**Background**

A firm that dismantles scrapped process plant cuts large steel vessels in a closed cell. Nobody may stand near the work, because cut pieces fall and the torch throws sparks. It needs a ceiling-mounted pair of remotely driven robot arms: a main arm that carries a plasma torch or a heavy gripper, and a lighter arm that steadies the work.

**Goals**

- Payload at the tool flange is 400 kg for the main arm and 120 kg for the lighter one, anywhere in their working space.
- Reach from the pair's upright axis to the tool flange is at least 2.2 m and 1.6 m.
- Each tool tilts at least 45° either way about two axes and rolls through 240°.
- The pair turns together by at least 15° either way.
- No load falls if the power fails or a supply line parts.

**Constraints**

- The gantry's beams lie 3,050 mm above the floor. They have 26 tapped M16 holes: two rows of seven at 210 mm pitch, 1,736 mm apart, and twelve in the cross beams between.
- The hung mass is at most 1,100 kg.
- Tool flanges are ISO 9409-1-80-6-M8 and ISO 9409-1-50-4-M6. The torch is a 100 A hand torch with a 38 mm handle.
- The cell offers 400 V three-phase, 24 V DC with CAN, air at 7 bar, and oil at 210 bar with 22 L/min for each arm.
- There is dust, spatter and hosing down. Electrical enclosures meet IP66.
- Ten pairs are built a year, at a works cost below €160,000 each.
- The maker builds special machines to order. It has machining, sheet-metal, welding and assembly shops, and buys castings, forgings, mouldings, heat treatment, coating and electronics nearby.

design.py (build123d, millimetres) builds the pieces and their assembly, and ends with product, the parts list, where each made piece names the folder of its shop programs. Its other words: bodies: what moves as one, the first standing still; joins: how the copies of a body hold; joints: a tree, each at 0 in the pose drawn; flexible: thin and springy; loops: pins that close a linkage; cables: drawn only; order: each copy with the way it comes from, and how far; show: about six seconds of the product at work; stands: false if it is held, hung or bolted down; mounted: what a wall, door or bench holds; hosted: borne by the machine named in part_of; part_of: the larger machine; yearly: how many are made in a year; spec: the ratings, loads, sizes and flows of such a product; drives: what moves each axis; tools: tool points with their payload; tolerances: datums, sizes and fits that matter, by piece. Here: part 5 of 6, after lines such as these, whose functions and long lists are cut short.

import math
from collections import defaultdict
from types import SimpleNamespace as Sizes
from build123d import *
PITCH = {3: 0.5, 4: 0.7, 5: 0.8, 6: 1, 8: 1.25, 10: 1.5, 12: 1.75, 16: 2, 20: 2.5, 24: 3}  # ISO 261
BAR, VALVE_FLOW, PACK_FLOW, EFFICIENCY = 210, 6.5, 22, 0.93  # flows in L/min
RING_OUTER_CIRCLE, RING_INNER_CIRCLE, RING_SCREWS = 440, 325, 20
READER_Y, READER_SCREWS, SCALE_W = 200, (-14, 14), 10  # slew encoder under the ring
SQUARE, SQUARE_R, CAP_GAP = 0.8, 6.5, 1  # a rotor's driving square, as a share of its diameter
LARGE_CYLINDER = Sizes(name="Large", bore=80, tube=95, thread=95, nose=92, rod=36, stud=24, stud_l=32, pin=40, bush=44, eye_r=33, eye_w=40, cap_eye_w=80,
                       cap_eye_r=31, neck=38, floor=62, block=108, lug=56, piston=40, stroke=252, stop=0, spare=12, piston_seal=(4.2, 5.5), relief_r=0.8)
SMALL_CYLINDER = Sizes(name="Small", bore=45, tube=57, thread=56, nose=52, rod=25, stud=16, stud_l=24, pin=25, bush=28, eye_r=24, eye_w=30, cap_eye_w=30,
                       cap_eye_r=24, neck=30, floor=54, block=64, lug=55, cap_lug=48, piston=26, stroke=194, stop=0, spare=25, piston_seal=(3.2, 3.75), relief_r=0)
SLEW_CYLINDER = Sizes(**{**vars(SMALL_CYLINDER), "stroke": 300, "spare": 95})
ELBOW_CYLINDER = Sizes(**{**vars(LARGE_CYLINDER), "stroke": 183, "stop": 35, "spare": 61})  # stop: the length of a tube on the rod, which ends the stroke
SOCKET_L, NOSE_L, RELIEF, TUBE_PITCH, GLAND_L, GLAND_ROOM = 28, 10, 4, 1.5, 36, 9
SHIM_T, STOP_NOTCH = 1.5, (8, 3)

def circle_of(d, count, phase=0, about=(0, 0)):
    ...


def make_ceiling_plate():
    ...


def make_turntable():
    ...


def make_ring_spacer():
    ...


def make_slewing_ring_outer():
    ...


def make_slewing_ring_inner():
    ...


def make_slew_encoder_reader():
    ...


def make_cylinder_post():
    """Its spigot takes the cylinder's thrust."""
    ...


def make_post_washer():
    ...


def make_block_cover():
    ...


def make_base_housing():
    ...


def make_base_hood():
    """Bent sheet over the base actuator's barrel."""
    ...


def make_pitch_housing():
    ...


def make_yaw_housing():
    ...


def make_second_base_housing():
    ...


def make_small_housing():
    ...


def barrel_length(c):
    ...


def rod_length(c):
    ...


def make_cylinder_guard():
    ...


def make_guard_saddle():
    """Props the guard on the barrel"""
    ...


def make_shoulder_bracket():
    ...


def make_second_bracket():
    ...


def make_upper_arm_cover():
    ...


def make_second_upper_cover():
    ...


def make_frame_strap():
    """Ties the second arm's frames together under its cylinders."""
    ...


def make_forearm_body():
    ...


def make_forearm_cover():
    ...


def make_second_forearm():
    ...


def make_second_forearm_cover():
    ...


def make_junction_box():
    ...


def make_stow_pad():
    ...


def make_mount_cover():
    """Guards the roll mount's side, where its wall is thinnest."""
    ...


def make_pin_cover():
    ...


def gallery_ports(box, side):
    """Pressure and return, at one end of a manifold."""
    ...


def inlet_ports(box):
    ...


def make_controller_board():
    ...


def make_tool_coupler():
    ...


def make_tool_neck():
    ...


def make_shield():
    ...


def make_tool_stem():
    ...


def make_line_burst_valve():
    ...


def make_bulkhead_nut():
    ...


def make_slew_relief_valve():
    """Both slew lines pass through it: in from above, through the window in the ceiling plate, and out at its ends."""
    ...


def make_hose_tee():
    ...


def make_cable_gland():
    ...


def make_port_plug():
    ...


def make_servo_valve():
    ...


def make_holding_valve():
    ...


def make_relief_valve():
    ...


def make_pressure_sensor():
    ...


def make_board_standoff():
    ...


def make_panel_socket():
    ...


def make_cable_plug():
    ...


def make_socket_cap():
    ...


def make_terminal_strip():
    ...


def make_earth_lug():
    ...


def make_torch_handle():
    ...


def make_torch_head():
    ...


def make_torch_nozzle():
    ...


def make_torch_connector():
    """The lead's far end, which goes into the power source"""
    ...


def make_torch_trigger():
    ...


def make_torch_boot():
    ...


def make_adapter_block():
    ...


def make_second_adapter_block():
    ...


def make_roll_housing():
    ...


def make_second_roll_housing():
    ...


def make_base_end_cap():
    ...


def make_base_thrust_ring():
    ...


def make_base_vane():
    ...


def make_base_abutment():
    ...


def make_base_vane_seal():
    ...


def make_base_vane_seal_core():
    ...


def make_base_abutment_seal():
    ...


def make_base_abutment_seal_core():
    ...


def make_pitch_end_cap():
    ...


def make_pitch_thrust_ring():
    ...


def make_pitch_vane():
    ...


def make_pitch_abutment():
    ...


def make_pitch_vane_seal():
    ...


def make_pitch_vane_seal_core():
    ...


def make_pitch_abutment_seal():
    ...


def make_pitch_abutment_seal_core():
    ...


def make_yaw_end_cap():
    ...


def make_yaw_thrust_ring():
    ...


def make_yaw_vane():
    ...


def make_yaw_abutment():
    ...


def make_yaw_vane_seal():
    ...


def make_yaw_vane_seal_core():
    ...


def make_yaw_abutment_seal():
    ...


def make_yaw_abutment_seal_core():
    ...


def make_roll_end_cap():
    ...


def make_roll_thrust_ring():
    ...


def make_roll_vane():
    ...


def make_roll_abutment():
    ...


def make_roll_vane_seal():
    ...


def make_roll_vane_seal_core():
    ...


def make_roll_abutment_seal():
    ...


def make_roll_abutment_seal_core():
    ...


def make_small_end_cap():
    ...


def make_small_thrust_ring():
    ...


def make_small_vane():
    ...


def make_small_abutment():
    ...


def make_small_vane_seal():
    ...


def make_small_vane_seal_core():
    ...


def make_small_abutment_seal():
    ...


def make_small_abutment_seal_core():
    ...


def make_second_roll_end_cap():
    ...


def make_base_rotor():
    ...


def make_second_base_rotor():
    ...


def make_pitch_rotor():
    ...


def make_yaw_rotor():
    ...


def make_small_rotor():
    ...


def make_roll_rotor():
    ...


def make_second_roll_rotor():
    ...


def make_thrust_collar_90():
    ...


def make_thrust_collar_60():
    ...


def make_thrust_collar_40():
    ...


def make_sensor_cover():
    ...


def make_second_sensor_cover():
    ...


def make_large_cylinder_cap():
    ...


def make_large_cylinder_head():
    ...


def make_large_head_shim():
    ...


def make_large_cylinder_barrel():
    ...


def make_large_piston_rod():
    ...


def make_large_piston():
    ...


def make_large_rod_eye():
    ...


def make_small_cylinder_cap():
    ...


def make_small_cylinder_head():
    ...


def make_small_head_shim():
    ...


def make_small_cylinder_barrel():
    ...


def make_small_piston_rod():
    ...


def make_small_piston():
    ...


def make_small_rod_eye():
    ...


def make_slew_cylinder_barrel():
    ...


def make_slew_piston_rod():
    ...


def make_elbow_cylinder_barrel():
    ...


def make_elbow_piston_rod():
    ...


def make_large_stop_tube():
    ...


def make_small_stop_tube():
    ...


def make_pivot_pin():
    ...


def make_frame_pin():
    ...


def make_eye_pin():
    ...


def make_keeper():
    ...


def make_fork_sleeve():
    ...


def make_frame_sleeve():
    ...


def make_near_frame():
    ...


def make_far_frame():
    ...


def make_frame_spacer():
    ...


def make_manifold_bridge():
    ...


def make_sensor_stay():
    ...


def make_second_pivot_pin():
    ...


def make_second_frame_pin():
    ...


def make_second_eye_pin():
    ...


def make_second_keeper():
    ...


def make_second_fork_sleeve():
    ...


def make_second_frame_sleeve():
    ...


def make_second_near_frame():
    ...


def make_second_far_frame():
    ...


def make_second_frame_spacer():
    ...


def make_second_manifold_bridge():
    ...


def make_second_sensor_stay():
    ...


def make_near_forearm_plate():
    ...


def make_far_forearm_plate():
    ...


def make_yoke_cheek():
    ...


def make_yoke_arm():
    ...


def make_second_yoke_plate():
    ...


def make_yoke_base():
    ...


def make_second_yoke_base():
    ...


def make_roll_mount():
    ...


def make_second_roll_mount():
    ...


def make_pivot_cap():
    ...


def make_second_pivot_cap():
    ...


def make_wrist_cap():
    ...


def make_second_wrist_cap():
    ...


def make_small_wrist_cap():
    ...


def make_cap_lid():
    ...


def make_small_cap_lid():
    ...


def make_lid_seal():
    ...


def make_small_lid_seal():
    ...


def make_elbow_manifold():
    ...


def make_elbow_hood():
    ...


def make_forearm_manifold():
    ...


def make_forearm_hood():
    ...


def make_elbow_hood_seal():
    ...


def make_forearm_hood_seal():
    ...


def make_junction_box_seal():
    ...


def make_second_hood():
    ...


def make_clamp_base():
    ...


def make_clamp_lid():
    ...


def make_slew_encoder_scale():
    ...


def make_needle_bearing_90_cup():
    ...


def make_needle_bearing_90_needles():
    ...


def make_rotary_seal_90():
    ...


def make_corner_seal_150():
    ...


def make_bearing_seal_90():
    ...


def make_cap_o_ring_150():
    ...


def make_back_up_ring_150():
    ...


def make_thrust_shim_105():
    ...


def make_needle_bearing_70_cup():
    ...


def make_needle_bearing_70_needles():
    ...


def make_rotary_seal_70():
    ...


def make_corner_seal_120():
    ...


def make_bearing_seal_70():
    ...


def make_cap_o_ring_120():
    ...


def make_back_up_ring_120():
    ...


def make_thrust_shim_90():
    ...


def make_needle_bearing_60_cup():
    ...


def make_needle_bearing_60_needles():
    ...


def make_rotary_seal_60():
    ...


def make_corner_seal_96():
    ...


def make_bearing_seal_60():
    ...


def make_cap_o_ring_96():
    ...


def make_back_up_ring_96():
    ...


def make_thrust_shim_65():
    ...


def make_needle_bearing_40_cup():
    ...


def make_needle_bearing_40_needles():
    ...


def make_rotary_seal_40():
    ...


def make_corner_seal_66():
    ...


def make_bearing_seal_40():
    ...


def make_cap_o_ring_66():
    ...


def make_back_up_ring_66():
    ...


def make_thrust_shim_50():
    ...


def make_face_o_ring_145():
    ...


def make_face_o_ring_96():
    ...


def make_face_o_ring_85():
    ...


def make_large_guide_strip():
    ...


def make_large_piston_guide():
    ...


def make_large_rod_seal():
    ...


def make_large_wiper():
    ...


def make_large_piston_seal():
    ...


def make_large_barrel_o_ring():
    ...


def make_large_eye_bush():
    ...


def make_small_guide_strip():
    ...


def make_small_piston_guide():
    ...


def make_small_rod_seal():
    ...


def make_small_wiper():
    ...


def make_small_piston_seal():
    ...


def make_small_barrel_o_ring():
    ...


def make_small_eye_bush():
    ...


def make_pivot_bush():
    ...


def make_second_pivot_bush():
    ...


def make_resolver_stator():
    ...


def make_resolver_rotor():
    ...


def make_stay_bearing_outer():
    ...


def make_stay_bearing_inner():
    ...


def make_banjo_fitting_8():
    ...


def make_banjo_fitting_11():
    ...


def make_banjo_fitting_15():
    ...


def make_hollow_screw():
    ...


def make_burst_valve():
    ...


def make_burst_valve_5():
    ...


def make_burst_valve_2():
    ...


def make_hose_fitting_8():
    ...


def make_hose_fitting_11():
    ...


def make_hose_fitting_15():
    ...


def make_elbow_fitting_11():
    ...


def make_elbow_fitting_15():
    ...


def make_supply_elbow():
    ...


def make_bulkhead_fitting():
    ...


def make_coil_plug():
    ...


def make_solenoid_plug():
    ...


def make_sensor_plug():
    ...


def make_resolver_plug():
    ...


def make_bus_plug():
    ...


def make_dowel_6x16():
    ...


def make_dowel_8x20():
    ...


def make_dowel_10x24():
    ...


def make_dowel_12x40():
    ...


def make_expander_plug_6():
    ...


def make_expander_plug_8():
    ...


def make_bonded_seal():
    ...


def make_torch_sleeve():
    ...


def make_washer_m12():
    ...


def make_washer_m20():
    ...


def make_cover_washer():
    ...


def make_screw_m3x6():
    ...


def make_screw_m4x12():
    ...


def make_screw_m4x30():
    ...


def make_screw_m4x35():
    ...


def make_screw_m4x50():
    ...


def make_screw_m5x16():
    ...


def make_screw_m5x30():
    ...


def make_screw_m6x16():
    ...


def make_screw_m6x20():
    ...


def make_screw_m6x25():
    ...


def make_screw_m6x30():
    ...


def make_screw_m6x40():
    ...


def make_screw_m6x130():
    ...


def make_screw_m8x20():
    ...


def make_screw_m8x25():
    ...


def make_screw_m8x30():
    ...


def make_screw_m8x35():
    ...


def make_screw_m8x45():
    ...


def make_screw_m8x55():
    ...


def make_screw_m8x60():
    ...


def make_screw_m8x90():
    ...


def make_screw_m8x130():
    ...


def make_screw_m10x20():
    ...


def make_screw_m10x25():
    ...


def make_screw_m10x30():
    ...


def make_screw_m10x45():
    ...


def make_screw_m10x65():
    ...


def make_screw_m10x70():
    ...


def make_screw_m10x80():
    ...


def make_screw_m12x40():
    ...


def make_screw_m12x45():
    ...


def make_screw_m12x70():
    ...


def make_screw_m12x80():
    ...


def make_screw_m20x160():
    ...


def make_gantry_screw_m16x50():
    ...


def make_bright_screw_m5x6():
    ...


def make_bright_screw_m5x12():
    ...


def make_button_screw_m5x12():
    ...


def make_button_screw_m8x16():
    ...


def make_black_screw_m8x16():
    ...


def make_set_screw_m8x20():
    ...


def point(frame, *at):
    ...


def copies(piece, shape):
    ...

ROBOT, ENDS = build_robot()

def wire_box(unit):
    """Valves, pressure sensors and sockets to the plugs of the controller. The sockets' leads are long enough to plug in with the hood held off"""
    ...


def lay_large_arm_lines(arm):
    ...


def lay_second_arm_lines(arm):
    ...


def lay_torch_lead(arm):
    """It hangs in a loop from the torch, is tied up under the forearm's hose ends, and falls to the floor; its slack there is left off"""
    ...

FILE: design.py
lay_large_arm_lines(ENDS.large)
lay_second_arm_lines(ENDS.second)
lay_torch_lead(ENDS.large)
for valve_box in (ENDS.large.upper_box, ENDS.large.fore_box, ENDS.second.upper_box, ENDS.second.fore_box):
    wire_box(valve_box)

if __name__ == "__main__":
    assembly = Compound(children=[
        *copies("Ceiling plate", make_ceiling_plate()),  # Ceiling plate
        *copies("Turntable", make_turntable()),  # Turntable
        *copies("Ring spacer", make_ring_spacer()),  # Ring spacer
        *copies("Cylinder post", make_cylinder_post()),  # Cylinder post
        *copies("Post washer", make_post_washer()),  # Post washer
        *copies("Adapter block", make_adapter_block()),  # Adapter block
        *copies("Second adapter block", make_second_adapter_block()),  # Second adapter block
        *copies("Base housing", make_base_housing()),  # Base housing
        *copies("Pitch housing", make_pitch_housing()),  # Pitch housing
        *copies("Yaw housing", make_yaw_housing()),  # Yaw housing
        *copies("Second base housing", make_second_base_housing()),  # Second base housing
        *copies("Small housing", make_small_housing()),  # Small housing
        *copies("Base hood", make_base_hood()),  # Base hood
        *copies("Block cover", make_block_cover()),  # Block cover
        *copies("Roll housing", make_roll_housing()),  # Roll housing
        *copies("Second roll housing", make_second_roll_housing()),  # Second roll housing
        *copies("Base end cap", make_base_end_cap()),  # Base end cap
        *copies("Base thrust ring", make_base_thrust_ring()),  # Base thrust ring
        *copies("Base vane", make_base_vane()),  # Base vane
        *copies("Base abutment", make_base_abutment()),  # Base abutment
        *copies("Base vane seal", make_base_vane_seal()),  # Base vane seal
        *copies("Base vane seal core", make_base_vane_seal_core()),  # Base vane seal core
        *copies("Base abutment seal", make_base_abutment_seal()),  # Base abutment seal
        *copies("Base abutment seal core", make_base_abutment_seal_core()),  # Base abutment seal core
        *copies("Pitch end cap", make_pitch_end_cap()),  # Pitch end cap
        *copies("Pitch thrust ring", make_pitch_thrust_ring()),  # Pitch thrust ring
        *copies("Pitch vane", make_pitch_vane()),  # Pitch vane
        *copies("Pitch abutment", make_pitch_abutment()),  # Pitch abutment
        *copies("Pitch vane seal", make_pitch_vane_seal()),  # Pitch vane seal
        *copies("Pitch vane seal core", make_pitch_vane_seal_core()),  # Pitch vane seal core
        *copies("Pitch abutment seal", make_pitch_abutment_seal()),  # Pitch abutment seal
        *copies("Pitch abutment seal core", make_pitch_abutment_seal_core()),  # Pitch abutment seal core
        *copies("Yaw end cap", make_yaw_end_cap()),  # Yaw end cap
        *copies("Yaw thrust ring", make_yaw_thrust_ring()),  # Yaw thrust ring
        *copies("Yaw vane", make_yaw_vane()),  # Yaw vane
        *copies("Yaw abutment", make_yaw_abutment()),  # Yaw abutment
        *copies("Yaw vane seal", make_yaw_vane_seal()),  # Yaw vane seal
        *copies("Yaw vane seal core", make_yaw_vane_seal_core()),  # Yaw vane seal core
        *copies("Yaw abutment seal", make_yaw_abutment_seal()),  # Yaw abutment seal
        *copies("Yaw abutment seal core", make_yaw_abutment_seal_core()),  # Yaw abutment seal core
        *copies("Roll end cap", make_roll_end_cap()),  # Roll end cap
        *copies("Roll thrust ring", make_roll_thrust_ring()),  # Roll thrust ring
        *copies("Roll vane", make_roll_vane()),  # Roll vane
        *copies("Roll abutment", make_roll_abutment()),  # Roll abutment
        *copies("Roll vane seal", make_roll_vane_seal()),  # Roll vane seal
        *copies("Roll vane seal core", make_roll_vane_seal_core()),  # Roll vane seal core
        *copies("Roll abutment seal", make_roll_abutment_seal()),  # Roll abutment seal
        *copies("Roll abutment seal core", make_roll_abutment_seal_core()),  # Roll abutment seal core
        *copies("Small end cap", make_small_end_cap()),  # Small end cap
        *copies("Small thrust ring", make_small_thrust_ring()),  # Small thrust ring
        *copies("Small vane", make_small_vane()),  # Small vane
        *copies("Small abutment", make_small_abutment()),  # Small abutment
        *copies("Small vane seal", make_small_vane_seal()),  # Small vane seal
        *copies("Small vane seal core", make_small_vane_seal_core()),  # Small vane seal core
        *copies("Small abutment seal", make_small_abutment_seal()),  # Small abutment seal
        *copies("Small abutment seal core", make_small_abutment_seal_core()),  # Small abutment seal core
        *copies("Second roll end cap", make_second_roll_end_cap()),  # Second roll end cap
        *copies("Base rotor", make_base_rotor()),  # Base rotor
        *copies("Second base rotor", make_second_base_rotor()),  # Second base rotor
        *copies("Pitch rotor", make_pitch_rotor()),  # Pitch rotor
        *copies("Yaw rotor", make_yaw_rotor()),  # Yaw rotor
        *copies("Small rotor", make_small_rotor()),  # Small rotor
        *copies("Roll rotor", make_roll_rotor()),  # Roll rotor
        *copies("Second roll rotor", make_second_roll_rotor()),  # Second roll rotor
        *copies("Thrust collar 90", make_thrust_collar_90()),  # Thrust collar 90
        *copies("Thrust collar 60", make_thrust_collar_60()),  # Thrust collar 60
        *copies("Thrust collar 40", make_thrust_collar_40()),  # Thrust collar 40
        *copies("Sensor cover", make_sensor_cover()),  # Sensor cover
        *copies("Second sensor cover", make_second_sensor_cover()),  # Second sensor cover
        *copies("Large cylinder cap", make_large_cylinder_cap()),  # Large cylinder cap
        *copies("Large cylinder head", make_large_cylinder_head()),  # Large cylinder head
        *copies("Large head shim", make_large_head_shim()),  # Large head shim
        *copies("Large cylinder barrel", make_large_cylinder_barrel()),  # Large cylinder barrel
        *copies("Large piston rod", make_large_piston_rod()),  # Large piston rod
        *copies("Large piston", make_large_piston()),  # Large piston
        *copies("Large rod eye", make_large_rod_eye()),  # Large rod eye
        *copies("Small cylinder cap", make_small_cylinder_cap()),  # Small cylinder cap
        *copies("Small cylinder head", make_small_cylinder_head()),  # Small cylinder head
        *copies("Small head shim", make_small_head_shim()),  # Small head shim
        *copies("Small cylinder barrel", make_small_cylinder_barrel()),  # Small cylinder barrel
        *copies("Small piston rod", make_small_piston_rod()),  # Small piston rod
        *copies("Small piston", make_small_piston()),  # Small piston
        *copies("Small rod eye", make_small_rod_eye()),  # Small rod eye
        *copies("Slew cylinder barrel", make_slew_cylinder_barrel()),  # Slew cylinder barrel
        *copies("Slew piston rod", make_slew_piston_rod()),  # Slew piston rod
        *copies("Elbow cylinder barrel", make_elbow_cylinder_barrel()),  # Elbow cylinder barrel
        *copies("Elbow piston rod", make_elbow_piston_rod()),  # Elbow piston rod
        *copies("Large stop tube", make_large_stop_tube()),  # Large stop tube
        *copies("Small stop tube", make_small_stop_tube()),  # Small stop tube
        *copies("Cylinder guard", make_cylinder_guard()),  # Cylinder guard
        *copies("Guard saddle", make_guard_saddle()),  # Guard saddle
        *copies("Pivot pin", make_pivot_pin()),  # Pivot pin
        *copies("Frame pin", make_frame_pin()),  # Frame pin
        *copies("Eye pin", make_eye_pin()),  # Eye pin
        *copies("Keeper", make_keeper()),  # Keeper
        *copies("Fork sleeve", make_fork_sleeve()),  # Fork sleeve
        *copies("Frame sleeve", make_frame_sleeve()),  # Frame sleeve
        *copies("Near frame", make_near_frame()),  # Near frame
        *copies("Far frame", make_far_frame()),  # Far frame
        *copies("Frame spacer", make_frame_spacer()),  # Frame spacer
        *copies("Manifold bridge", make_manifold_bridge()),  # Manifold bridge
        *copies("Sensor stay", make_sensor_stay()),  # Sensor stay
        *copies("Second pivot pin", make_second_pivot_pin()),  # Second pivot pin
        *copies("Second frame pin", make_second_frame_pin()),  # Second frame pin
        *copies("Second eye pin", make_second_eye_pin()),  # Second eye pin
        *copies("Second keeper", make_second_keeper()),  # Second keeper
        *copies("Second fork sleeve", make_second_fork_sleeve()),  # Second fork sleeve
        *copies("Second frame sleeve", make_second_frame_sleeve()),  # Second frame sleeve
        *copies("Second near frame", make_second_near_frame()),  # Second near frame
        *copies("Second far frame", make_second_far_frame()),  # Second far frame
        *copies("Second frame spacer", make_second_frame_spacer()),  # Second frame spacer
        *copies("Second manifold bridge", make_second_manifold_bridge()),  # Second manifold bridge
        *copies("Second sensor stay", make_second_sensor_stay()),  # Second sensor stay
        *copies("Shoulder bracket", make_shoulder_bracket()),  # Shoulder bracket
        *copies("Second bracket", make_second_bracket()),  # Second bracket
        *copies("Forearm body", make_forearm_body()),  # Forearm body
        *copies("Second forearm", make_second_forearm()),  # Second forearm
        *copies("Upper arm cover", make_upper_arm_cover()),  # Upper arm cover
        *copies("Forearm cover", make_forearm_cover()),  # Forearm cover
        *copies("Second upper cover", make_second_upper_cover()),  # Second upper cover
        *copies("Second forearm cover", make_second_forearm_cover()),  # Second forearm cover
        *copies("Second forearm bright cover", make_second_forearm_cover()),  # Second forearm bright cover
        *copies("Frame strap", make_frame_strap()),  # Frame strap
        *copies("Junction box", make_junction_box()),  # Junction box
        *copies("Stow pad", make_stow_pad()),  # Stow pad
        *copies("Near forearm plate", make_near_forearm_plate()),  # Near forearm plate
        *copies("Far forearm plate", make_far_forearm_plate()),  # Far forearm plate
        *copies("Yoke cheek", make_yoke_cheek()),  # Yoke cheek
        *copies("Yoke arm", make_yoke_arm()),  # Yoke arm
        *copies("Second yoke plate", make_second_yoke_plate()),  # Second yoke plate
        *copies("Yoke base", make_yoke_base()),  # Yoke base
        *copies("Second yoke base", make_second_yoke_base()),  # Second yoke base
        *copies("Roll mount", make_roll_mount()),  # Roll mount
        *copies("Second roll mount", make_second_roll_mount()),  # Second roll mount
        *copies("Mount cover", make_mount_cover()),  # Mount cover
        *copies("Pivot cap", make_pivot_cap()),  # Pivot cap
        *copies("Second pivot cap", make_second_pivot_cap()),  # Second pivot cap
        *copies("Wrist cap", make_wrist_cap()),  # Wrist cap
        *copies("Second wrist cap", make_second_wrist_cap()),  # Second wrist cap
        *copies("Small wrist cap", make_small_wrist_cap()),  # Small wrist cap
        *copies("Cap lid", make_cap_lid()),  # Cap lid
        *copies("Small cap lid", make_small_cap_lid()),  # Small cap lid
        *copies("Lid seal", make_lid_seal()),  # Lid seal
        *copies("Small lid seal", make_small_lid_seal()),  # Small lid seal
        *copies("Pin cover", make_pin_cover()),  # Pin cover
        *copies("Elbow manifold", make_elbow_manifold()),  # Elbow manifold
        *copies("Elbow hood", make_elbow_hood()),  # Elbow hood
        *copies("Forearm manifold", make_forearm_manifold()),  # Forearm manifold
        *copies("Forearm hood", make_forearm_hood()),  # Forearm hood
        *copies("Elbow hood seal", make_elbow_hood_seal()),  # Elbow hood seal
        *copies("Forearm hood seal", make_forearm_hood_seal()),  # Forearm hood seal
        *copies("Junction box seal", make_junction_box_seal()),  # Junction box seal
        *copies("Second hood", make_second_hood()),  # Second hood
        *copies("Controller board", make_controller_board()),  # Controller board
        *copies("Tool coupler", make_tool_coupler()),  # Tool coupler
        *copies("Tool neck", make_tool_neck()),  # Tool neck
        *copies("Shield", make_shield()),  # Shield
        *copies("Tool stem", make_tool_stem()),  # Tool stem
        *copies("Clamp base", make_clamp_base()),  # Clamp base
        *copies("Clamp lid", make_clamp_lid()),  # Clamp lid
        *copies("Slewing ring outer", make_slewing_ring_outer()),  # Slewing ring outer
        *copies("Slewing ring inner", make_slewing_ring_inner()),  # Slewing ring inner
        *copies("Slew encoder scale", make_slew_encoder_scale()),  # Slew encoder scale
        *copies("Slew encoder reader", make_slew_encoder_reader()),  # Slew encoder reader
        *copies("Needle bearing 90 cup", make_needle_bearing_90_cup()),  # Needle bearing 90 cup
        *copies("Needle bearing 90 needles", make_needle_bearing_90_needles()),  # Needle bearing 90 needles
        *copies("Rotary seal 90", make_rotary_seal_90()),  # Rotary seal 90
        *copies("Corner seal 150", make_corner_seal_150()),  # Corner seal 150
        *copies("Bearing seal 90", make_bearing_seal_90()),  # Bearing seal 90
        *copies("Cap O-ring 150", make_cap_o_ring_150()),  # Cap O-ring 150
        *copies("Back-up ring 150", make_back_up_ring_150()),  # Back-up ring 150
        *copies("Thrust shim 105", make_thrust_shim_105()),  # Thrust shim 105
        *copies("Needle bearing 70 cup", make_needle_bearing_70_cup()),  # Needle bearing 70 cup
        *copies("Needle bearing 70 needles", make_needle_bearing_70_needles()),  # Needle bearing 70 needles
        *copies("Rotary seal 70", make_rotary_seal_70()),  # Rotary seal 70
        *copies("Corner seal 120", make_corner_seal_120()),  # Corner seal 120
        *copies("Bearing seal 70", make_bearing_seal_70()),  # Bearing seal 70
        *copies("Cap O-ring 120", make_cap_o_ring_120()),  # Cap O-ring 120
        *copies("Back-up ring 120", make_back_up_ring_120()),  # Back-up ring 120
        *copies("Thrust shim 90", make_thrust_shim_90()),  # Thrust shim 90
        *copies("Needle bearing 60 cup", make_needle_bearing_60_cup()),  # Needle bearing 60 cup
        *copies("Needle bearing 60 needles", make_needle_bearing_60_needles()),  # Needle bearing 60 needles
        *copies("Rotary seal 60", make_rotary_seal_60()),  # Rotary seal 60
        *copies("Corner seal 96", make_corner_seal_96()),  # Corner seal 96
        *copies("Bearing seal 60", make_bearing_seal_60()),  # Bearing seal 60
        *copies("Cap O-ring 96", make_cap_o_ring_96()),  # Cap O-ring 96
        *copies("Back-up ring 96", make_back_up_ring_96()),  # Back-up ring 96
        *copies("Thrust shim 65", make_thrust_shim_65()),  # Thrust shim 65
        *copies("Needle bearing 40 cup", make_needle_bearing_40_cup()),  # Needle bearing 40 cup
        *copies("Needle bearing 40 needles", make_needle_bearing_40_needles()),  # Needle bearing 40 needles
        *copies("Rotary seal 40", make_rotary_seal_40()),  # Rotary seal 40
        *copies("Corner seal 66", make_corner_seal_66()),  # Corner seal 66
        *copies("Bearing seal 40", make_bearing_seal_40()),  # Bearing seal 40
        *copies("Cap O-ring 66", make_cap_o_ring_66()),  # Cap O-ring 66
        *copies("Back-up ring 66", make_back_up_ring_66()),  # Back-up ring 66
        *copies("Thrust shim 50", make_thrust_shim_50()),  # Thrust shim 50
        *copies("Face O-ring 145", make_face_o_ring_145()),  # Face O-ring 145
        *copies("Face O-ring 96", make_face_o_ring_96()),  # Face O-ring 96
        *copies("Face O-ring 85", make_face_o_ring_85()),  # Face O-ring 85
        *copies("Large guide strip", make_large_guide_strip()),  # Large guide strip
        *copies("Large piston guide", make_large_piston_guide()),  # Large piston guide
        *copies("Large rod seal", make_large_rod_seal()),  # Large rod seal
        *copies("Large wiper", make_large_wiper()),  # Large wiper
        *copies("Large piston seal", make_large_piston_seal()),  # Large piston seal
        *copies("Large barrel O-ring", make_large_barrel_o_ring()),  # Large barrel O-ring
        *copies("Large eye bush", make_large_eye_bush()),  # Large eye bush
        *copies("Small guide strip", make_small_guide_strip()),  # Small guide strip
        *copies("Small piston guide", make_small_piston_guide()),  # Small piston guide
        *copies("Small rod seal", make_small_rod_seal()),  # Small rod seal
        *copies("Small wiper", make_small_wiper()),  # Small wiper
        *copies("Small piston seal", make_small_piston_seal()),  # Small piston seal
        *copies("Small barrel O-ring", make_small_barrel_o_ring()),  # Small barrel O-ring
        *copies("Small eye bush", make_small_eye_bush()),  # Small eye bush
        *copies("Pivot bush", make_pivot_bush()),  # Pivot bush
        *copies("Second pivot bush", make_second_pivot_bush()),  # Second pivot bush
        *copies("Resolver stator", make_resolver_stator()),  # Resolver stator
        *copies("Resolver rotor", make_resolver_rotor()),  # Resolver rotor
        *copies("Stay bearing outer", make_stay_bearing_outer()),  # Stay bearing outer
        *copies("Stay bearing inner", make_stay_bearing_inner()),  # Stay bearing inner
        *copies("Servo valve", make_servo_valve()),  # Servo valve
        *copies("Holding valve", make_holding_valve()),  # Holding valve
        *copies("Pressure sensor", make_pressure_sensor()),  # Pressure sensor
        *copies("Port plug", make_port_plug()),  # Port plug
        *copies("Banjo fitting 8", make_banjo_fitting_8()),  # Banjo fitting 8
        *copies("Banjo fitting 11", make_banjo_fitting_11()),  # Banjo fitting 11
        *copies("Banjo fitting 15", make_banjo_fitting_15()),  # Banjo fitting 15
        *copies("Hollow screw", make_hollow_screw()),  # Hollow screw
        *copies("Burst valve", make_burst_valve()),  # Burst valve
        *copies("Burst valve 5", make_burst_valve_5()),  # Burst valve 5
        *copies("Burst valve 2", make_burst_valve_2()),  # Burst valve 2
        *copies("Line burst valve", make_line_burst_valve()),  # Line burst valve
        *copies("Hose fitting 8", make_hose_fitting_8()),  # Hose fitting 8
        *copies("Hose fitting 11", make_hose_fitting_11()),  # Hose fitting 11
        *copies("Hose fitting 15", make_hose_fitting_15()),  # Hose fitting 15
        *copies("Elbow fitting 11", make_elbow_fitting_11()),  # Elbow fitting 11
        *copies("Elbow fitting 15", make_elbow_fitting_15()),  # Elbow fitting 15
        *copies("Supply elbow", make_supply_elbow()),  # Supply elbow
        *copies("Bulkhead fitting", make_bulkhead_fitting()),  # Bulkhead fitting
        *copies("Bulkhead nut", make_bulkhead_nut()),  # Bulkhead nut
        *copies("Relief valve", make_relief_valve()),  # Relief valve
        *copies("Slew relief valve", make_slew_relief_valve()),  # Slew relief valve
        *copies("Hose tee", make_hose_tee()),  # Hose tee
        *copies("Cable gland", make_cable_gland()),  # Cable gland
        *copies("Coil plug", make_coil_plug()),  # Coil plug
        *copies("Solenoid plug", make_solenoid_plug()),  # Solenoid plug
        *copies("Sensor plug", make_sensor_plug()),  # Sensor plug
        *copies("Resolver plug", make_resolver_plug()),  # Resolver plug
        *copies("Bus plug", make_bus_plug()),  # Bus plug
        *copies("Torch connector", make_torch_connector()),  # Torch connector
        *copies("Board standoff", make_board_standoff()),  # Board standoff
        *copies("Panel socket", make_panel_socket()),  # Panel socket
        *copies("Cable plug", make_cable_plug()),  # Cable plug
        *copies("Socket cap", make_socket_cap()),  # Socket cap
        *copies("Terminal strip", make_terminal_strip()),  # Terminal strip

        *copies("Earth lug", make_earth_lug()),  # Earth lug
        *copies("Torch handle", make_torch_handle()),  # Torch handle
        *copies("Torch head", make_torch_head()),  # Torch head
        *copies("Torch nozzle", make_torch_nozzle()),  # Torch nozzle
        *copies("Torch trigger", make_torch_trigger()),  # Torch trigger
        *copies("Torch boot", make_torch_boot()),  # Torch boot
        *copies("Torch sleeve", make_torch_sleeve()),  # Torch sleeve
        *copies("Dowel 6x16", make_dowel_6x16()),  # Dowel 6x16
        *copies("Dowel 8x20", make_dowel_8x20()),  # Dowel 8x20
        *copies("Dowel 10x24", make_dowel_10x24()),  # Dowel 10x24
        *copies("Dowel 12x40", make_dowel_12x40()),  # Dowel 12x40
        *copies("Expander plug 6", make_expander_plug_6()),  # Expander plug 6
        *copies("Expander plug 8", make_expander_plug_8()),  # Expander plug 8
        *copies("Bonded seal", make_bonded_seal()),  # Bonded seal
        *copies("Washer M12", make_washer_m12()),  # Washer M12
        *copies("Washer M20", make_washer_m20()),  # Washer M20
        *copies("Cover washer", make_cover_washer()),  # Cover washer
        *copies("Screw M3x6", make_screw_m3x6()),  # Screw M3x6
        *copies("Screw M4x12", make_screw_m4x12()),  # Screw M4x12
        *copies("Screw M4x30", make_screw_m4x30()),  # Screw M4x30
        *copies("Screw M4x35", make_screw_m4x35()),  # Screw M4x35
        *copies("Screw M4x50", make_screw_m4x50()),  # Screw M4x50
        *copies("Screw M5x16", make_screw_m5x16()),  # Screw M5x16
        *copies("Screw M5x30", make_screw_m5x30()),  # Screw M5x30
        *copies("Screw M6x16", make_screw_m6x16()),  # Screw M6x16
        *copies("Screw M6x20", make_screw_m6x20()),  # Screw M6x20
        *copies("Screw M6x25", make_screw_m6x25()),  # Screw M6x25
        *copies("Screw M6x30", make_screw_m6x30()),  # Screw M6x30
        *copies("Screw M6x40", make_screw_m6x40()),  # Screw M6x40
        *copies("Screw M6x130", make_screw_m6x130()),  # Screw M6x130
        *copies("Screw M8x20", make_screw_m8x20()),  # Screw M8x20
        *copies("Screw M8x25", make_screw_m8x25()),  # Screw M8x25
        *copies("Screw M8x30", make_screw_m8x30()),  # Screw M8x30
        *copies("Screw M8x35", make_screw_m8x35()),  # Screw M8x35
        *copies("Screw M8x45", make_screw_m8x45()),  # Screw M8x45
        *copies("Screw M8x55", make_screw_m8x55()),  # Screw M8x55
        *copies("Screw M8x60", make_screw_m8x60()),  # Screw M8x60
        *copies("Screw M8x90", make_screw_m8x90()),  # Screw M8x90
        *copies("Screw M8x130", make_screw_m8x130()),  # Screw M8x130
        *copies("Screw M10x20", make_screw_m10x20()),  # Screw M10x20
        *copies("Screw M10x25", make_screw_m10x25()),  # Screw M10x25
        *copies("Screw M10x30", make_screw_m10x30()),  # Screw M10x30
        *copies("Screw M10x45", make_screw_m10x45()),  # Screw M10x45
        *copies("Screw M10x65", make_screw_m10x65()),  # Screw M10x65
        *copies("Screw M10x70", make_screw_m10x70()),  # Screw M10x70
        *copies("Screw M10x80", make_screw_m10x80()),  # Screw M10x80
        *copies("Screw M12x40", make_screw_m12x40()),  # Screw M12x40
        *copies("Screw M12x45", make_screw_m12x45()),  # Screw M12x45
        *copies("Screw M12x70", make_screw_m12x70()),  # Screw M12x70
        *copies("Screw M12x80", make_screw_m12x80()),  # Screw M12x80
        *copies("Screw M20x160", make_screw_m20x160()),  # Screw M20x160
        *copies("Gantry screw M16x50", make_gantry_screw_m16x50()),  # Gantry screw M16x50
        *copies("Bright screw M5x6", make_bright_screw_m5x6()),  # Bright screw M5x6
        *copies("Bright screw M5x12", make_bright_screw_m5x12()),  # Bright screw M5x12
        *copies("Button screw M5x12", make_button_screw_m5x12()),  # Button screw M5x12
        *copies("Button screw M8x16", make_button_screw_m8x16()),  # Button screw M8x16
        *copies("Black screw M8x16", make_black_screw_m8x16()),  # Black screw M8x16
        *copies("Set screw M8x20", make_set_screw_m8x20()),  # Set screw M8x20
    ])


def thread(male, d, start, end, at=(0, 0), pitch=None):
    return {"male": male, "d": d, "pitch": pitch or PITCH[d], "from": [*at, start], "to": [*at, end]}


def socket_thread(c, floor, way):
    return [thread(False, c.thread, floor + way * SOCKET_L, floor + way * (NOSE_L - 1 + RELIEF), pitch=TUBE_PITCH)]


def barrel_threads(c):
    return [thread(True, c.thread, end + way * (NOSE_L + 1), end + way * (SOCKET_L - 1), pitch=TUBE_PITCH) for end, way in ((0, 1), (barrel_length(c), -1))]


def rod_threads(c):
    return [thread(False, c.stud, end, end + way * (c.stud_l + 5)) for end, way in ((0, 1), (rod_length(c), -1))]


def stud_thread(c, start):
    return [thread(True, c.stud, start + c.stud_l, start + 2 * PITCH[c.stud])]


def square_bands(unit, play, band, *heights):
    return {"features": [{"at": [*flat, z], "place": band} for z in heights for flat in circle_of(SQUARE * unit.shaft - play, 4, 45)]}


def oil_flows(unit):
    """Pressure and return, from a valve box's inlets to its outlets."""
    base = unit.top * Pos(0, 0, -unit.box.height)
    inlets = inlet_ports(unit.box) or gallery_ports(unit.box, "-x")
    return [{"of": "oil", "bar": bar, "in": point(base * a, 0, 0, -10), "out": point(base * b, 0, 0, -10), "bore": 5}
            for a, b, bar in zip(inlets, gallery_ports(unit.box, "+x"), (BAR, 10))]


STRONG_ALUMINIUM, ALUMINIUM, SHEET = "aluminium 7075-T6", "aluminium 6061-T6", "aluminium 5052-H32"
STEEL, CARBON_STEEL, ALLOY_STEEL, CASE_STEEL = "mild steel S235", "steel C45", "alloy steel 42CrMo4", "case-hardening steel 16MnCr5"
BRASS, BRONZE, POLYURETHANE = "brass C360", "phosphor bronze", "polyurethane rubber (TPU)"
BLACK, WHITE, GOLD, PALE_GOLD = "#1d1e21 anodised aluminium", "#dcdddd paint", "#b8923e anodised aluminium", "#d9bf9a anodised aluminium"
BRIGHT, BRUSHED, POLISHED, SEAL_BLUE, SILICONE_RED = "aluminium", "brushed aluminium", "polished aluminium", "blue plastic", "#e0603c plastic"

product = {
    "name": "Ceiling-mounted servo-hydraulic dismantling robot arm with plasma torch and second arm",
    "yearly": 10,
    "pieces": {
        "Ceiling plate": {"folder": "ceiling_plate", "material": STEEL, "finish": WHITE},
        "Turntable": {"folder": "turntable", "material": ALLOY_STEEL, "finish": WHITE},
        "Ring spacer": {"folder": "ring_spacer", "material": ALUMINIUM, "finish": BLACK},
        "Cylinder post": {"folder": "cylinder_post", "material": ALLOY_STEEL, "finish": "bright steel"},
        "Post washer": {"folder": "post_washer", "material": BRONZE, "finish": "bronze"},
        "Adapter block": {"folder": "adapter_block", "material": STRONG_ALUMINIUM, "finish": BRIGHT},
        "Second adapter block": {"folder": "second_adapter_block", "material": STRONG_ALUMINIUM, "finish": BRIGHT},
        "Base housing": {"folder": "base_housing", "material": STRONG_ALUMINIUM, "finish": BLACK},
        "Pitch housing": {"folder": "pitch_housing", "material": STRONG_ALUMINIUM, "finish": BLACK},
        "Yaw housing": {"folder": "yaw_housing", "material": STRONG_ALUMINIUM, "finish": BLACK},
        "Second base housing": {"folder": "second_base_housing", "material": STRONG_ALUMINIUM, "finish": BLACK},
        "Small housing": {"folder": "small_housing", "material": STRONG_ALUMINIUM, "finish": BLACK},
        "Base hood": {"folder": "base_hood", "material": SHEET, "finish": BLACK},
        "Block cover": {"folder": "block_cover", "material": SHEET, "finish": BRIGHT},
        "Roll housing": {"folder": "roll_housing", "material": STRONG_ALUMINIUM, "finish": POLISHED},
        "Second roll housing": {"folder": "second_roll_housing", "material": STRONG_ALUMINIUM, "finish": BLACK},
        "Base end cap": {"folder": "base_end_cap", "material": STRONG_ALUMINIUM, "finish": BLACK},
        "Base thrust ring": {"folder": "base_thrust_ring", "material": BRONZE, "finish": "bronze"},
        "Base vane": {"folder": "base_vane", "material": BRASS, "finish": "brass"},
        "Base abutment": {"folder": "base_abutment", "material": ALLOY_STEEL, "finish": "bright steel"},
        "Base vane seal": {"folder": "base_vane_seal", "material": "PTFE", "finish": "white plastic", "flexible": True},
        "Base vane seal core": {"folder": "base_vane_seal_core", "material": "rubber NBR", "finish": "black rubber"},
        "Base abutment seal": {"folder": "base_abutment_seal", "material": "PTFE", "finish": "white plastic", "flexible": True},
        "Base abutment seal core": {"folder": "base_abutment_seal_core", "material": "rubber NBR", "finish": "black rubber"},
        "Pitch end cap": {"folder": "pitch_end_cap", "material": STRONG_ALUMINIUM, "finish": BLACK},
        "Pitch thrust ring": {"folder": "pitch_thrust_ring", "material": BRONZE, "finish": "bronze"},
        "Pitch vane": {"folder": "pitch_vane", "material": BRASS, "finish": "brass"},
        "Pitch abutment": {"folder": "pitch_abutment", "material": ALLOY_STEEL, "finish": "bright steel"},
        "Pitch vane seal": {"folder": "pitch_vane_seal", "material": "PTFE", "finish": "white plastic", "flexible": True},
        "Pitch vane seal core": {"folder": "pitch_vane_seal_core", "material": "rubber NBR", "finish": "black rubber"},
        "Pitch abutment seal": {"folder": "pitch_abutment_seal", "material": "PTFE", "finish": "white plastic", "flexible": True},
        "Pitch abutment seal core": {"folder": "pitch_abutment_seal_core", "material": "rubber NBR", "finish": "black rubber"},
        "Yaw end cap": {"folder": "yaw_end_cap", "material": STRONG_ALUMINIUM, "finish": BLACK},
        "Yaw thrust ring": {"folder": "yaw_thrust_ring", "material": BRONZE, "finish": "bronze"},
        "Yaw vane": {"folder": "yaw_vane", "material": BRASS, "finish": "brass"},
        "Yaw abutment": {"folder": "yaw_abutment", "material": ALLOY_STEEL, "finish": "bright steel"},
        "Yaw vane seal": {"folder": "yaw_vane_seal", "material": "PTFE", "finish": "white plastic", "flexible": True},
        "Yaw vane seal core": {"folder": "yaw_vane_seal_core", "material": "rubber NBR", "finish": "black rubber"},
        "Yaw abutment seal": {"folder": "yaw_abutment_seal", "material": "PTFE", "finish": "white plastic", "flexible": True},
        "Yaw abutment seal core": {"folder": "yaw_abutment_seal_core", "material": "rubber NBR", "finish": "black rubber"},
        "Roll end cap": {"folder": "roll_end_cap", "material": STRONG_ALUMINIUM, "finish": BLACK},
        "Roll thrust ring": {"folder": "roll_thrust_ring", "material": BRONZE, "finish": "bronze"},
        "Roll vane": {"folder": "roll_vane", "material": BRASS, "finish": "brass"},
        "Roll abutment": {"folder": "roll_abutment", "material": ALLOY_STEEL, "finish": "bright steel"},
        "Roll vane seal": {"folder": "roll_vane_seal", "material": "PTFE", "finish": "white plastic", "flexible": True},
        "Roll vane seal core": {"folder": "roll_vane_seal_core", "material": "rubber NBR", "finish": "black rubber"},
        "Roll abutment seal": {"folder": "roll_abutment_seal", "material": "PTFE", "finish": "white plastic", "flexible": True},
        "Roll abutment seal core": {"folder": "roll_abutment_seal_core", "material": "rubber NBR", "finish": "black rubber"},
        "Small end cap": {"folder": "small_end_cap", "material": STRONG_ALUMINIUM, "finish": GOLD},
        "Small thrust ring": {"folder": "small_thrust_ring", "material": BRONZE, "finish": "bronze"},
        "Small vane": {"folder": "small_vane", "material": BRASS, "finish": "brass"},
        "Small abutment": {"folder": "small_abutment", "material": ALLOY_STEEL, "finish": "bright steel"},
        "Small vane seal": {"folder": "small_vane_seal", "material": "PTFE", "finish": "white plastic", "flexible": True},
        "Small vane seal core": {"folder": "small_vane_seal_core", "material": "rubber NBR", "finish": "black rubber"},
        "Small abutment seal": {"folder": "small_abutment_seal", "material": "PTFE", "finish": "white plastic", "flexible": True},
        "Small abutment seal core": {"folder": "small_abutment_seal_core", "material": "rubber NBR", "finish": "black rubber"},
        "Second roll end cap": {"folder": "second_roll_end_cap", "material": STRONG_ALUMINIUM, "finish": GOLD},
        "Base rotor": {"folder": "base_rotor", "material": CASE_STEEL, "finish": "ground steel"},
        "Second base rotor": {"folder": "second_base_rotor", "material": CASE_STEEL, "finish": "ground steel"},
        "Pitch rotor": {"folder": "pitch_rotor", "material": CASE_STEEL, "finish": "ground steel"},
        "Yaw rotor": {"folder": "yaw_rotor", "material": CASE_STEEL, "finish": "ground steel"},
        "Small rotor": {"folder": "small_rotor", "material": CASE_STEEL, "finish": "ground steel"},
        "Roll rotor": {"folder": "roll_rotor", "material": CASE_STEEL, "finish": "ground steel"},
        "Second roll rotor": {"folder": "second_roll_rotor", "material": CASE_STEEL, "finish": "ground steel"},
        "Thrust collar 90": {"folder": "thrust_collar_90", "material": ALLOY_STEEL, "finish": "blackened steel"},
        "Thrust collar 60": {"folder": "thrust_collar_60", "material": ALLOY_STEEL, "finish": "blackened steel"},
        "Thrust collar 40": {"folder": "thrust_collar_40", "material": ALLOY_STEEL, "finish": "blackened steel"},
        "Sensor cover": {"folder": "sensor_cover", "material": ALUMINIUM, "finish": BLACK},
        "Second sensor cover": {"folder": "second_sensor_cover", "material": ALUMINIUM, "finish": BLACK},
        "Large cylinder cap": {"folder": "large_cylinder_cap", "material": CARBON_STEEL, "finish": "blackened steel",
                "threads": socket_thread(LARGE_CYLINDER, LARGE_CYLINDER.floor, 1)},
        "Large cylinder head": {"folder": "large_cylinder_head", "material": CARBON_STEEL, "finish": "blackened steel",
                "threads": socket_thread(LARGE_CYLINDER, -SHIM_T, -1)},
        "Large head shim": {"folder": "large_head_shim", "material": CARBON_STEEL, "finish": "ground steel"},
        "Large cylinder barrel": {"folder": "large_cylinder_barrel", "material": "structural steel S355", "finish": "blackened steel",
                "threads": barrel_threads(LARGE_CYLINDER)},
        "Large piston rod": {"folder": "large_piston_rod", "material": ALLOY_STEEL, "finish": "chrome", "threads": rod_threads(LARGE_CYLINDER)},
        "Large piston": {"folder": "large_piston", "material": ALLOY_STEEL, "finish": "bright steel", "threads": stud_thread(LARGE_CYLINDER, LARGE_CYLINDER.piston)},
        "Large rod eye": {"folder": "large_rod_eye", "material": ALLOY_STEEL, "finish": "nickel", "threads": stud_thread(LARGE_CYLINDER, LARGE_CYLINDER.neck)},
        "Small cylinder cap": {"folder": "small_cylinder_cap", "material": CARBON_STEEL, "finish": "blackened steel",
                "threads": socket_thread(SMALL_CYLINDER, SMALL_CYLINDER.floor, 1)},
        "Small cylinder head": {"folder": "small_cylinder_head", "material": CARBON_STEEL, "finish": "blackened steel",
                "threads": socket_thread(SMALL_CYLINDER, -SHIM_T, -1)},
        "Small head shim": {"folder": "small_head_shim", "material": CARBON_STEEL, "finish": "ground steel"},
        "Small cylinder barrel": {"folder": "small_cylinder_barrel", "material": "structural steel S355", "finish": "blackened steel",
                "threads": barrel_threads(SMALL_CYLINDER)},
        "Small piston rod": {"folder": "small_piston_rod", "material": ALLOY_STEEL, "finish": "chrome", "threads": rod_threads(SMALL_CYLINDER)},
        "Small piston": {"folder": "small_piston", "material": ALLOY_STEEL, "finish": "bright steel", "threads": stud_thread(SMALL_CYLINDER, SMALL_CYLINDER.piston)},
        "Small rod eye": {"folder": "small_rod_eye", "material": ALLOY_STEEL, "finish": "nickel", "threads": stud_thread(SMALL_CYLINDER, SMALL_CYLINDER.neck)},
        "Slew cylinder barrel": {"folder": "slew_cylinder_barrel", "material": "structural steel S355", "finish": "nickel",
                "threads": barrel_threads(SLEW_CYLINDER)},
        "Slew piston rod": {"folder": "slew_piston_rod", "material": ALLOY_STEEL, "finish": "chrome", "threads": rod_threads(SLEW_CYLINDER)},
        "Elbow cylinder barrel": {"folder": "elbow_cylinder_barrel", "material": "structural steel S355", "finish": "blackened steel",
                "threads": barrel_threads(ELBOW_CYLINDER)},
        "Elbow piston rod": {"folder": "elbow_piston_rod", "material": ALLOY_STEEL, "finish": "chrome", "threads": rod_threads(ELBOW_CYLINDER)},
        "Large stop tube": {"folder": "large_stop_tube", "material": STRONG_ALUMINIUM, "finish": BRIGHT},
        "Small stop tube": {"folder": "small_stop_tube", "material": STRONG_ALUMINIUM, "finish": BRIGHT},
        "Cylinder guard": {"folder": "cylinder_guard", "material": SHEET, "finish": PALE_GOLD},
        "Guard saddle": {"folder": "guard_saddle", "material": ALUMINIUM, "finish": PALE_GOLD},
        "Pivot pin": {"folder": "pivot_pin", "material": CASE_STEEL, "finish": "ground steel"},
        "Frame pin": {"folder": "frame_pin", "material": ALLOY_STEEL, "finish": "ground steel"},
        "Eye pin": {"folder": "eye_pin", "material": ALLOY_STEEL, "finish": "blackened steel"},
        "Keeper": {"folder": "keeper", "material": "stainless steel 303", "finish": "stainless steel"},
        "Fork sleeve": {"folder": "fork_sleeve", "material": ALUMINIUM, "finish": BLACK},
        "Frame sleeve": {"folder": "frame_sleeve", "material": ALUMINIUM, "finish": BLACK},
        "Near frame": {"folder": "near_frame", "material": STRONG_ALUMINIUM, "finish": BLACK},
        "Far frame": {"folder": "far_frame", "material": STRONG_ALUMINIUM, "finish": BLACK},
        "Frame spacer": {"folder": "frame_spacer", "material": STRONG_ALUMINIUM, "finish": BLACK},
        "Manifold bridge": {"folder": "manifold_bridge", "material": STRONG_ALUMINIUM, "finish": BLACK},
        "Sensor stay": {"folder": "sensor_stay", "material": ALUMINIUM, "finish": BLACK},
        "Second pivot pin": {"folder": "second_pivot_pin", "material": CASE_STEEL, "finish": "ground steel"},
        "Second frame pin": {"folder": "second_frame_pin", "material": ALLOY_STEEL, "finish": "ground steel"},
        "Second eye pin": {"folder": "second_eye_pin", "material": ALLOY_STEEL, "finish": "blackened steel"},
        "Second keeper": {"folder": "second_keeper", "material": "stainless steel 303", "finish": "stainless steel"},
        "Second fork sleeve": {"folder": "second_fork_sleeve", "material": ALUMINIUM, "finish": BLACK},
        "Second frame sleeve": {"folder": "second_frame_sleeve", "material": ALUMINIUM, "finish": BLACK},
        "Second near frame": {"folder": "second_near_frame", "material": STRONG_ALUMINIUM, "finish": BLACK},
        "Second far frame": {"folder": "second_far_frame", "material": STRONG_ALUMINIUM, "finish": BLACK},
        "Second frame spacer": {"folder": "second_frame_spacer", "material": STRONG_ALUMINIUM, "finish": BLACK},
        "Second manifold bridge": {"folder": "second_manifold_bridge", "material": STRONG_ALUMINIUM, "finish": BLACK},
        "Second sensor stay": {"folder": "second_sensor_stay", "material": ALUMINIUM, "finish": BLACK},
        "Shoulder bracket": {"folder": "shoulder_bracket", "material": STRONG_ALUMINIUM, "finish": BLACK},
        "Second bracket": {"folder": "second_bracket", "material": STRONG_ALUMINIUM, "finish": BLACK},
        "Forearm body": {"folder": "forearm_body", "material": STRONG_ALUMINIUM, "finish": BLACK},
        "Second forearm": {"folder": "second_forearm", "material": STRONG_ALUMINIUM, "finish": BLACK},
        "Upper arm cover": {"folder": "upper_arm_cover", "material": SHEET, "finish": BRUSHED},
        "Forearm cover": {"folder": "forearm_cover", "material": SHEET, "finish": BRUSHED},
        "Second upper cover": {"folder": "second_upper_cover", "material": SHEET, "finish": GOLD},
        "Second forearm cover": {"folder": "second_forearm_cover", "material": SHEET, "finish": GOLD},
        "Second forearm bright cover": {"folder": "second_forearm_cover", "material": SHEET, "finish": BRUSHED},
        "Frame strap": {"folder": "frame_strap", "material": SHEET, "finish": BLACK},
        "Junction box": {"folder": "junction_box", "material": ALUMINIUM, "finish": BLACK},
        "Stow pad": {"folder": "stow_pad", "material": "acetal (POM)", "finish": "dark grey plastic"},
        "Near forearm plate": {"folder": "near_forearm_plate", "material": STRONG_ALUMINIUM, "finish": BLACK},
        "Far forearm plate": {"folder": "far_forearm_plate", "material": STRONG_ALUMINIUM, "finish": BLACK},
        "Yoke cheek": {"folder": "yoke_cheek", "material": STRONG_ALUMINIUM, "finish": BLACK},
        "Yoke arm": {"folder": "yoke_arm", "material": STRONG_ALUMINIUM, "finish": BLACK},
        "Second yoke plate": {"folder": "second_yoke_plate", "material": STRONG_ALUMINIUM, "finish": BLACK},
        "Yoke base": {"folder": "yoke_base", "material": STRONG_ALUMINIUM, "finish": BLACK},
        "Second yoke base": {"folder": "second_yoke_base", "material": STRONG_ALUMINIUM, "finish": BLACK},
        "Roll mount": {"folder": "roll_mount", "material": STRONG_ALUMINIUM, "finish": BLACK},
        "Second roll mount": {"folder": "second_roll_mount", "material": STRONG_ALUMINIUM, "finish": BLACK},
        "Mount cover": {"folder": "mount_cover", "material": SHEET, "finish": BLACK},
        "Pivot cap": {"folder": "pivot_cap", "material": ALUMINIUM, "finish": BLACK},
        "Second pivot cap": {"folder": "second_pivot_cap", "material": ALUMINIUM, "finish": BLACK},
        "Wrist cap": {"folder": "wrist_cap", "material": ALUMINIUM, "finish": BLACK},
        "Second wrist cap": {"folder": "second_wrist_cap", "material": ALUMINIUM, "finish": BLACK},
        "Small wrist cap": {"folder": "small_wrist_cap", "material": ALUMINIUM, "finish": BLACK},
        "Cap lid": {"folder": "cap_lid", "material": SHEET, "finish": BLACK},
        "Small cap lid": {"folder": "small_cap_lid", "material": SHEET, "finish": BLACK},
        "Lid seal": {"folder": "lid_seal", "material": "silicone", "finish": SILICONE_RED},
        "Small lid seal": {"folder": "small_lid_seal", "material": "silicone", "finish": SILICONE_RED},
        "Pin cover": {"folder": "pin_cover", "material": ALUMINIUM, "finish": BLACK},
        "Elbow manifold": {"folder": "elbow_manifold", "material": STRONG_ALUMINIUM, "finish": BLACK},
        "Elbow hood": {"folder": "elbow_hood", "material": ALUMINIUM, "finish": BLACK},
        "Forearm manifold": {"folder": "forearm_manifold", "material": STRONG_ALUMINIUM, "finish": BLACK},
        "Forearm hood": {"folder": "forearm_hood", "material": ALUMINIUM, "finish": BLACK},
        "Elbow hood seal": {"folder": "elbow_hood_seal", "material": "rubber NBR", "finish": "black rubber"},
        "Forearm hood seal": {"folder": "forearm_hood_seal", "material": "rubber NBR", "finish": "black rubber"},
        "Junction box seal": {"folder": "junction_box_seal", "material": "rubber NBR", "finish": "black rubber"},
        "Second hood": {"folder": "second_hood", "material": ALUMINIUM, "finish": BLACK},
        "Controller board": {"folder": "controller_board", "material": "FR4", "finish": "green"},
        "Tool coupler": {"folder": "tool_coupler", "material": STRONG_ALUMINIUM, "finish": POLISHED},
        "Tool neck": {"folder": "tool_neck", "material": STRONG_ALUMINIUM, "finish": BLACK},
        "Shield": {"folder": "shield", "material": "PC", "finish": "clear"},
        "Tool stem": {"folder": "tool_stem", "material": CARBON_STEEL, "finish": "chrome"},
        "Clamp base": {"folder": "clamp_base", "material": ALUMINIUM, "finish": BLACK},
        "Clamp lid": {"folder": "clamp_lid", "material": ALUMINIUM, "finish": BLACK},
        "Slewing ring outer": {"bought": "crossed roller slewing ring 290 x 480 x 68, sealed, static moment 95000 N m", "material": "bearing steel",
                "finish": "blackened steel", "grams": 28500, "threads": [thread(False, 4, 0, 12, (x, READER_Y)) for x in READER_SCREWS]},
        "Slewing ring inner": {"bought": "crossed roller slewing ring 290 x 480 x 68, sealed, static moment 95000 N m", "material": "bearing steel",
                "finish": "blackened steel", "grams": 24500, "threads": [thread(False, 12, 0, 26, p) for p in circle_of(RING_INNER_CIRCLE, RING_SCREWS)]},
        "Slew encoder scale": {"bought": "absolute magnetic encoder, ring 346 and reader, CANopen, 24 V", "material": "stainless steel", "finish": "black",
                "grams": 120},
        "Slew encoder reader": {"bought": "absolute magnetic encoder, ring 346 and reader, CANopen, 24 V", "material": "zinc die casting", "finish": "zinc",
                "grams": 70},
        "Needle bearing 90 cup": {"bought": "needle bearing NK90/35, 90 x 110 x 35, static 208 kN", "material": "bearing steel", "finish": "ground steel",
                "grams": 420},
        "Needle bearing 90 needles": {"bought": "needle bearing NK90/35, 90 x 110 x 35, static 208 kN", "material": "bearing steel", "finish": "bright steel",
                "grams": 200},
        "Rotary seal 90": {"bought": "lathe-cut hydraulic rotary seal, stepped, 90 x 94 x 4, 300 bar", "material": POLYURETHANE, "finish": SEAL_BLUE, "grams": 2.5},
        "Corner seal 150": {"bought": "lathe-cut hydraulic static seal, stepped, 150 x 146 x 4, 300 bar", "material": POLYURETHANE, "finish": SEAL_BLUE, "grams": 4.0},
        "Bearing seal 90": {"bought": "lip seal for needle bearings 90 x 110 x 4", "material": "rubber NBR", "finish": "black rubber", "grams": 7},
        "Cap O-ring 150": {"bought": "ORING 150x2.5", "material": "rubber NBR"},
        "Back-up ring 150": {"bought": "back-up ring 150 x 154 x 1.25, scarf-cut", "material": "PTFE", "finish": "white plastic", "grams": 2.6, "flexible": True},
        "Thrust shim 105": {"bought": "shim ring 105 x 130 x 0.5, steel, DIN 988", "material": "steel", "finish": "bright steel", "grams": 18.1},
        "Needle bearing 70 cup": {"bought": "needle bearing NK70/25, 70 x 85 x 25, static 98 kN", "material": "bearing steel", "finish": "ground steel",
                "grams": 175},
        "Needle bearing 70 needles": {"bought": "needle bearing NK70/25, 70 x 85 x 25, static 98 kN", "material": "bearing steel", "finish": "bright steel",
                "grams": 85},
        "Rotary seal 70": {"bought": "lathe-cut hydraulic rotary seal, stepped, 70 x 74 x 4, 300 bar", "material": POLYURETHANE, "finish": SEAL_BLUE, "grams": 2.0},
        "Corner seal 120": {"bought": "lathe-cut hydraulic static seal, stepped, 120 x 116 x 4, 300 bar", "material": POLYURETHANE, "finish": SEAL_BLUE, "grams": 3.2},
        "Bearing seal 70": {"bought": "lip seal for needle bearings 70 x 85 x 4", "material": "rubber NBR", "finish": "black rubber", "grams": 6},
        "Cap O-ring 120": {"bought": "ORING 120x2.5", "material": "rubber NBR"},
        "Back-up ring 120": {"bought": "back-up ring 120 x 124 x 1.25, scarf-cut", "material": "PTFE", "finish": "white plastic", "grams": 2.1, "flexible": True},
        "Thrust shim 90": {"bought": "shim ring 90 x 110 x 0.5, steel, DIN 988", "material": "steel", "finish": "bright steel", "grams": 12.3},
        "Needle bearing 60 cup": {"bought": "needle bearing HK6020, 60 x 68 x 20, static 75 kN", "material": "bearing steel", "finish": "ground steel",
                "grams": 46},
        "Needle bearing 60 needles": {"bought": "needle bearing HK6020, 60 x 68 x 20, static 75 kN", "material": "bearing steel", "finish": "bright steel",
                "grams": 38},
        "Rotary seal 60": {"bought": "lathe-cut hydraulic rotary seal, stepped, 60 x 64 x 4, 300 bar", "material": POLYURETHANE, "finish": SEAL_BLUE, "grams": 1.7},
        "Corner seal 96": {"bought": "lathe-cut hydraulic static seal, stepped, 96 x 92 x 4, 300 bar", "material": POLYURETHANE, "finish": SEAL_BLUE, "grams": 2.6},
        "Bearing seal 60": {"bought": "lip seal for needle bearings 60 x 68 x 4", "material": "rubber NBR", "finish": "black rubber", "grams": 5},
        "Cap O-ring 96": {"bought": "ORING 96x2.5", "material": "rubber NBR"},
        "Back-up ring 96": {"bought": "back-up ring 96 x 100 x 1.25, scarf-cut", "material": "PTFE", "finish": "white plastic", "grams": 1.7, "flexible": True},
        "Thrust shim 65": {"bought": "shim ring 65 x 85 x 0.5, steel, DIN 988", "material": "steel", "finish": "bright steel", "grams": 9.2},
        "Needle bearing 40 cup": {"bought": "needle bearing HK4016, 40 x 47 x 16, static 38 kN", "material": "bearing steel", "finish": "ground steel", "grams": 22},
        "Needle bearing 40 needles": {"bought": "needle bearing HK4016, 40 x 47 x 16, static 38 kN", "material": "bearing steel", "finish": "bright steel",
                "grams": 17},
        "Rotary seal 40": {"bought": "lathe-cut hydraulic rotary seal, stepped, 40 x 44 x 4, 300 bar", "material": POLYURETHANE, "finish": SEAL_BLUE, "grams": 1.1},
        "Corner seal 66": {"bought": "lathe-cut hydraulic static seal, stepped, 66 x 62 x 4, 300 bar", "material": POLYURETHANE, "finish": SEAL_BLUE, "grams": 1.8},
        "Bearing seal 40": {"bought": "lip seal for needle bearings 40 x 47 x 4", "material": "rubber NBR", "finish": "black rubber", "grams": 3},
        "Cap O-ring 66": {"bought": "ORING 66x2.5", "material": "rubber NBR"},
        "Back-up ring 66": {"bought": "back-up ring 66 x 70 x 1.25, scarf-cut", "material": "PTFE", "finish": "white plastic", "grams": 1.2, "flexible": True},
        "Thrust shim 50": {"bought": "shim ring 50 x 62 x 0.5, steel, DIN 988", "material": "steel", "finish": "bright steel", "grams": 4.1},
        "Face O-ring 145": {"bought": "ORING 145x2", "material": "rubber NBR"},
        "Face O-ring 96": {"bought": "ORING 96x1.5", "material": "rubber NBR"},
        "Face O-ring 85": {"bought": "ORING 85x2", "material": "rubber NBR"},
        "Large guide strip": {"bought": "rod guide strip 5.8 x 1.5, bronze-filled, cut to length for rod 36", "material": "PTFE", "finish": "brown plastic",
                "grams": 3, "flexible": True},
        "Large piston guide": {"bought": "piston guide strip 5.8 x 1.5, bronze-filled, cut to length for bore 80", "material": "PTFE", "finish": "brown plastic",
                "grams": 5, "flexible": True},
        "Large rod seal": {"bought": "hydraulic rod seal 36 x 44 x 5, polyurethane u-cup, 400 bar", "material": POLYURETHANE, "finish": SEAL_BLUE,
                "grams": 2},
        "Large wiper": {"bought": "rod wiper seal 36 x 42 x 3.8", "material": POLYURETHANE, "finish": SEAL_BLUE, "grams": 2},
        "Large piston seal": {"bought": "double-acting piston seal 80 x 69 x 4, 400 bar", "material": POLYURETHANE, "finish": SEAL_BLUE, "grams": 6},
        "Large barrel O-ring": {"bought": "ORING 89x2", "material": "rubber NBR"},
        "Large eye bush": {"bought": "wrapped composite bush 40 x 44 x 40", "material": "steel strip with sintered bronze and PTFE lining",
                "finish": "tin-plated steel", "grams": 79},
        "Small guide strip": {"bought": "rod guide strip 5.8 x 1.5, bronze-filled, cut to length for rod 25", "material": "PTFE", "finish": "brown plastic",
                "grams": 3, "flexible": True},
        "Small piston guide": {"bought": "piston guide strip 5.8 x 1.5, bronze-filled, cut to length for bore 45", "material": "PTFE", "finish": "brown plastic",
                "grams": 5, "flexible": True},
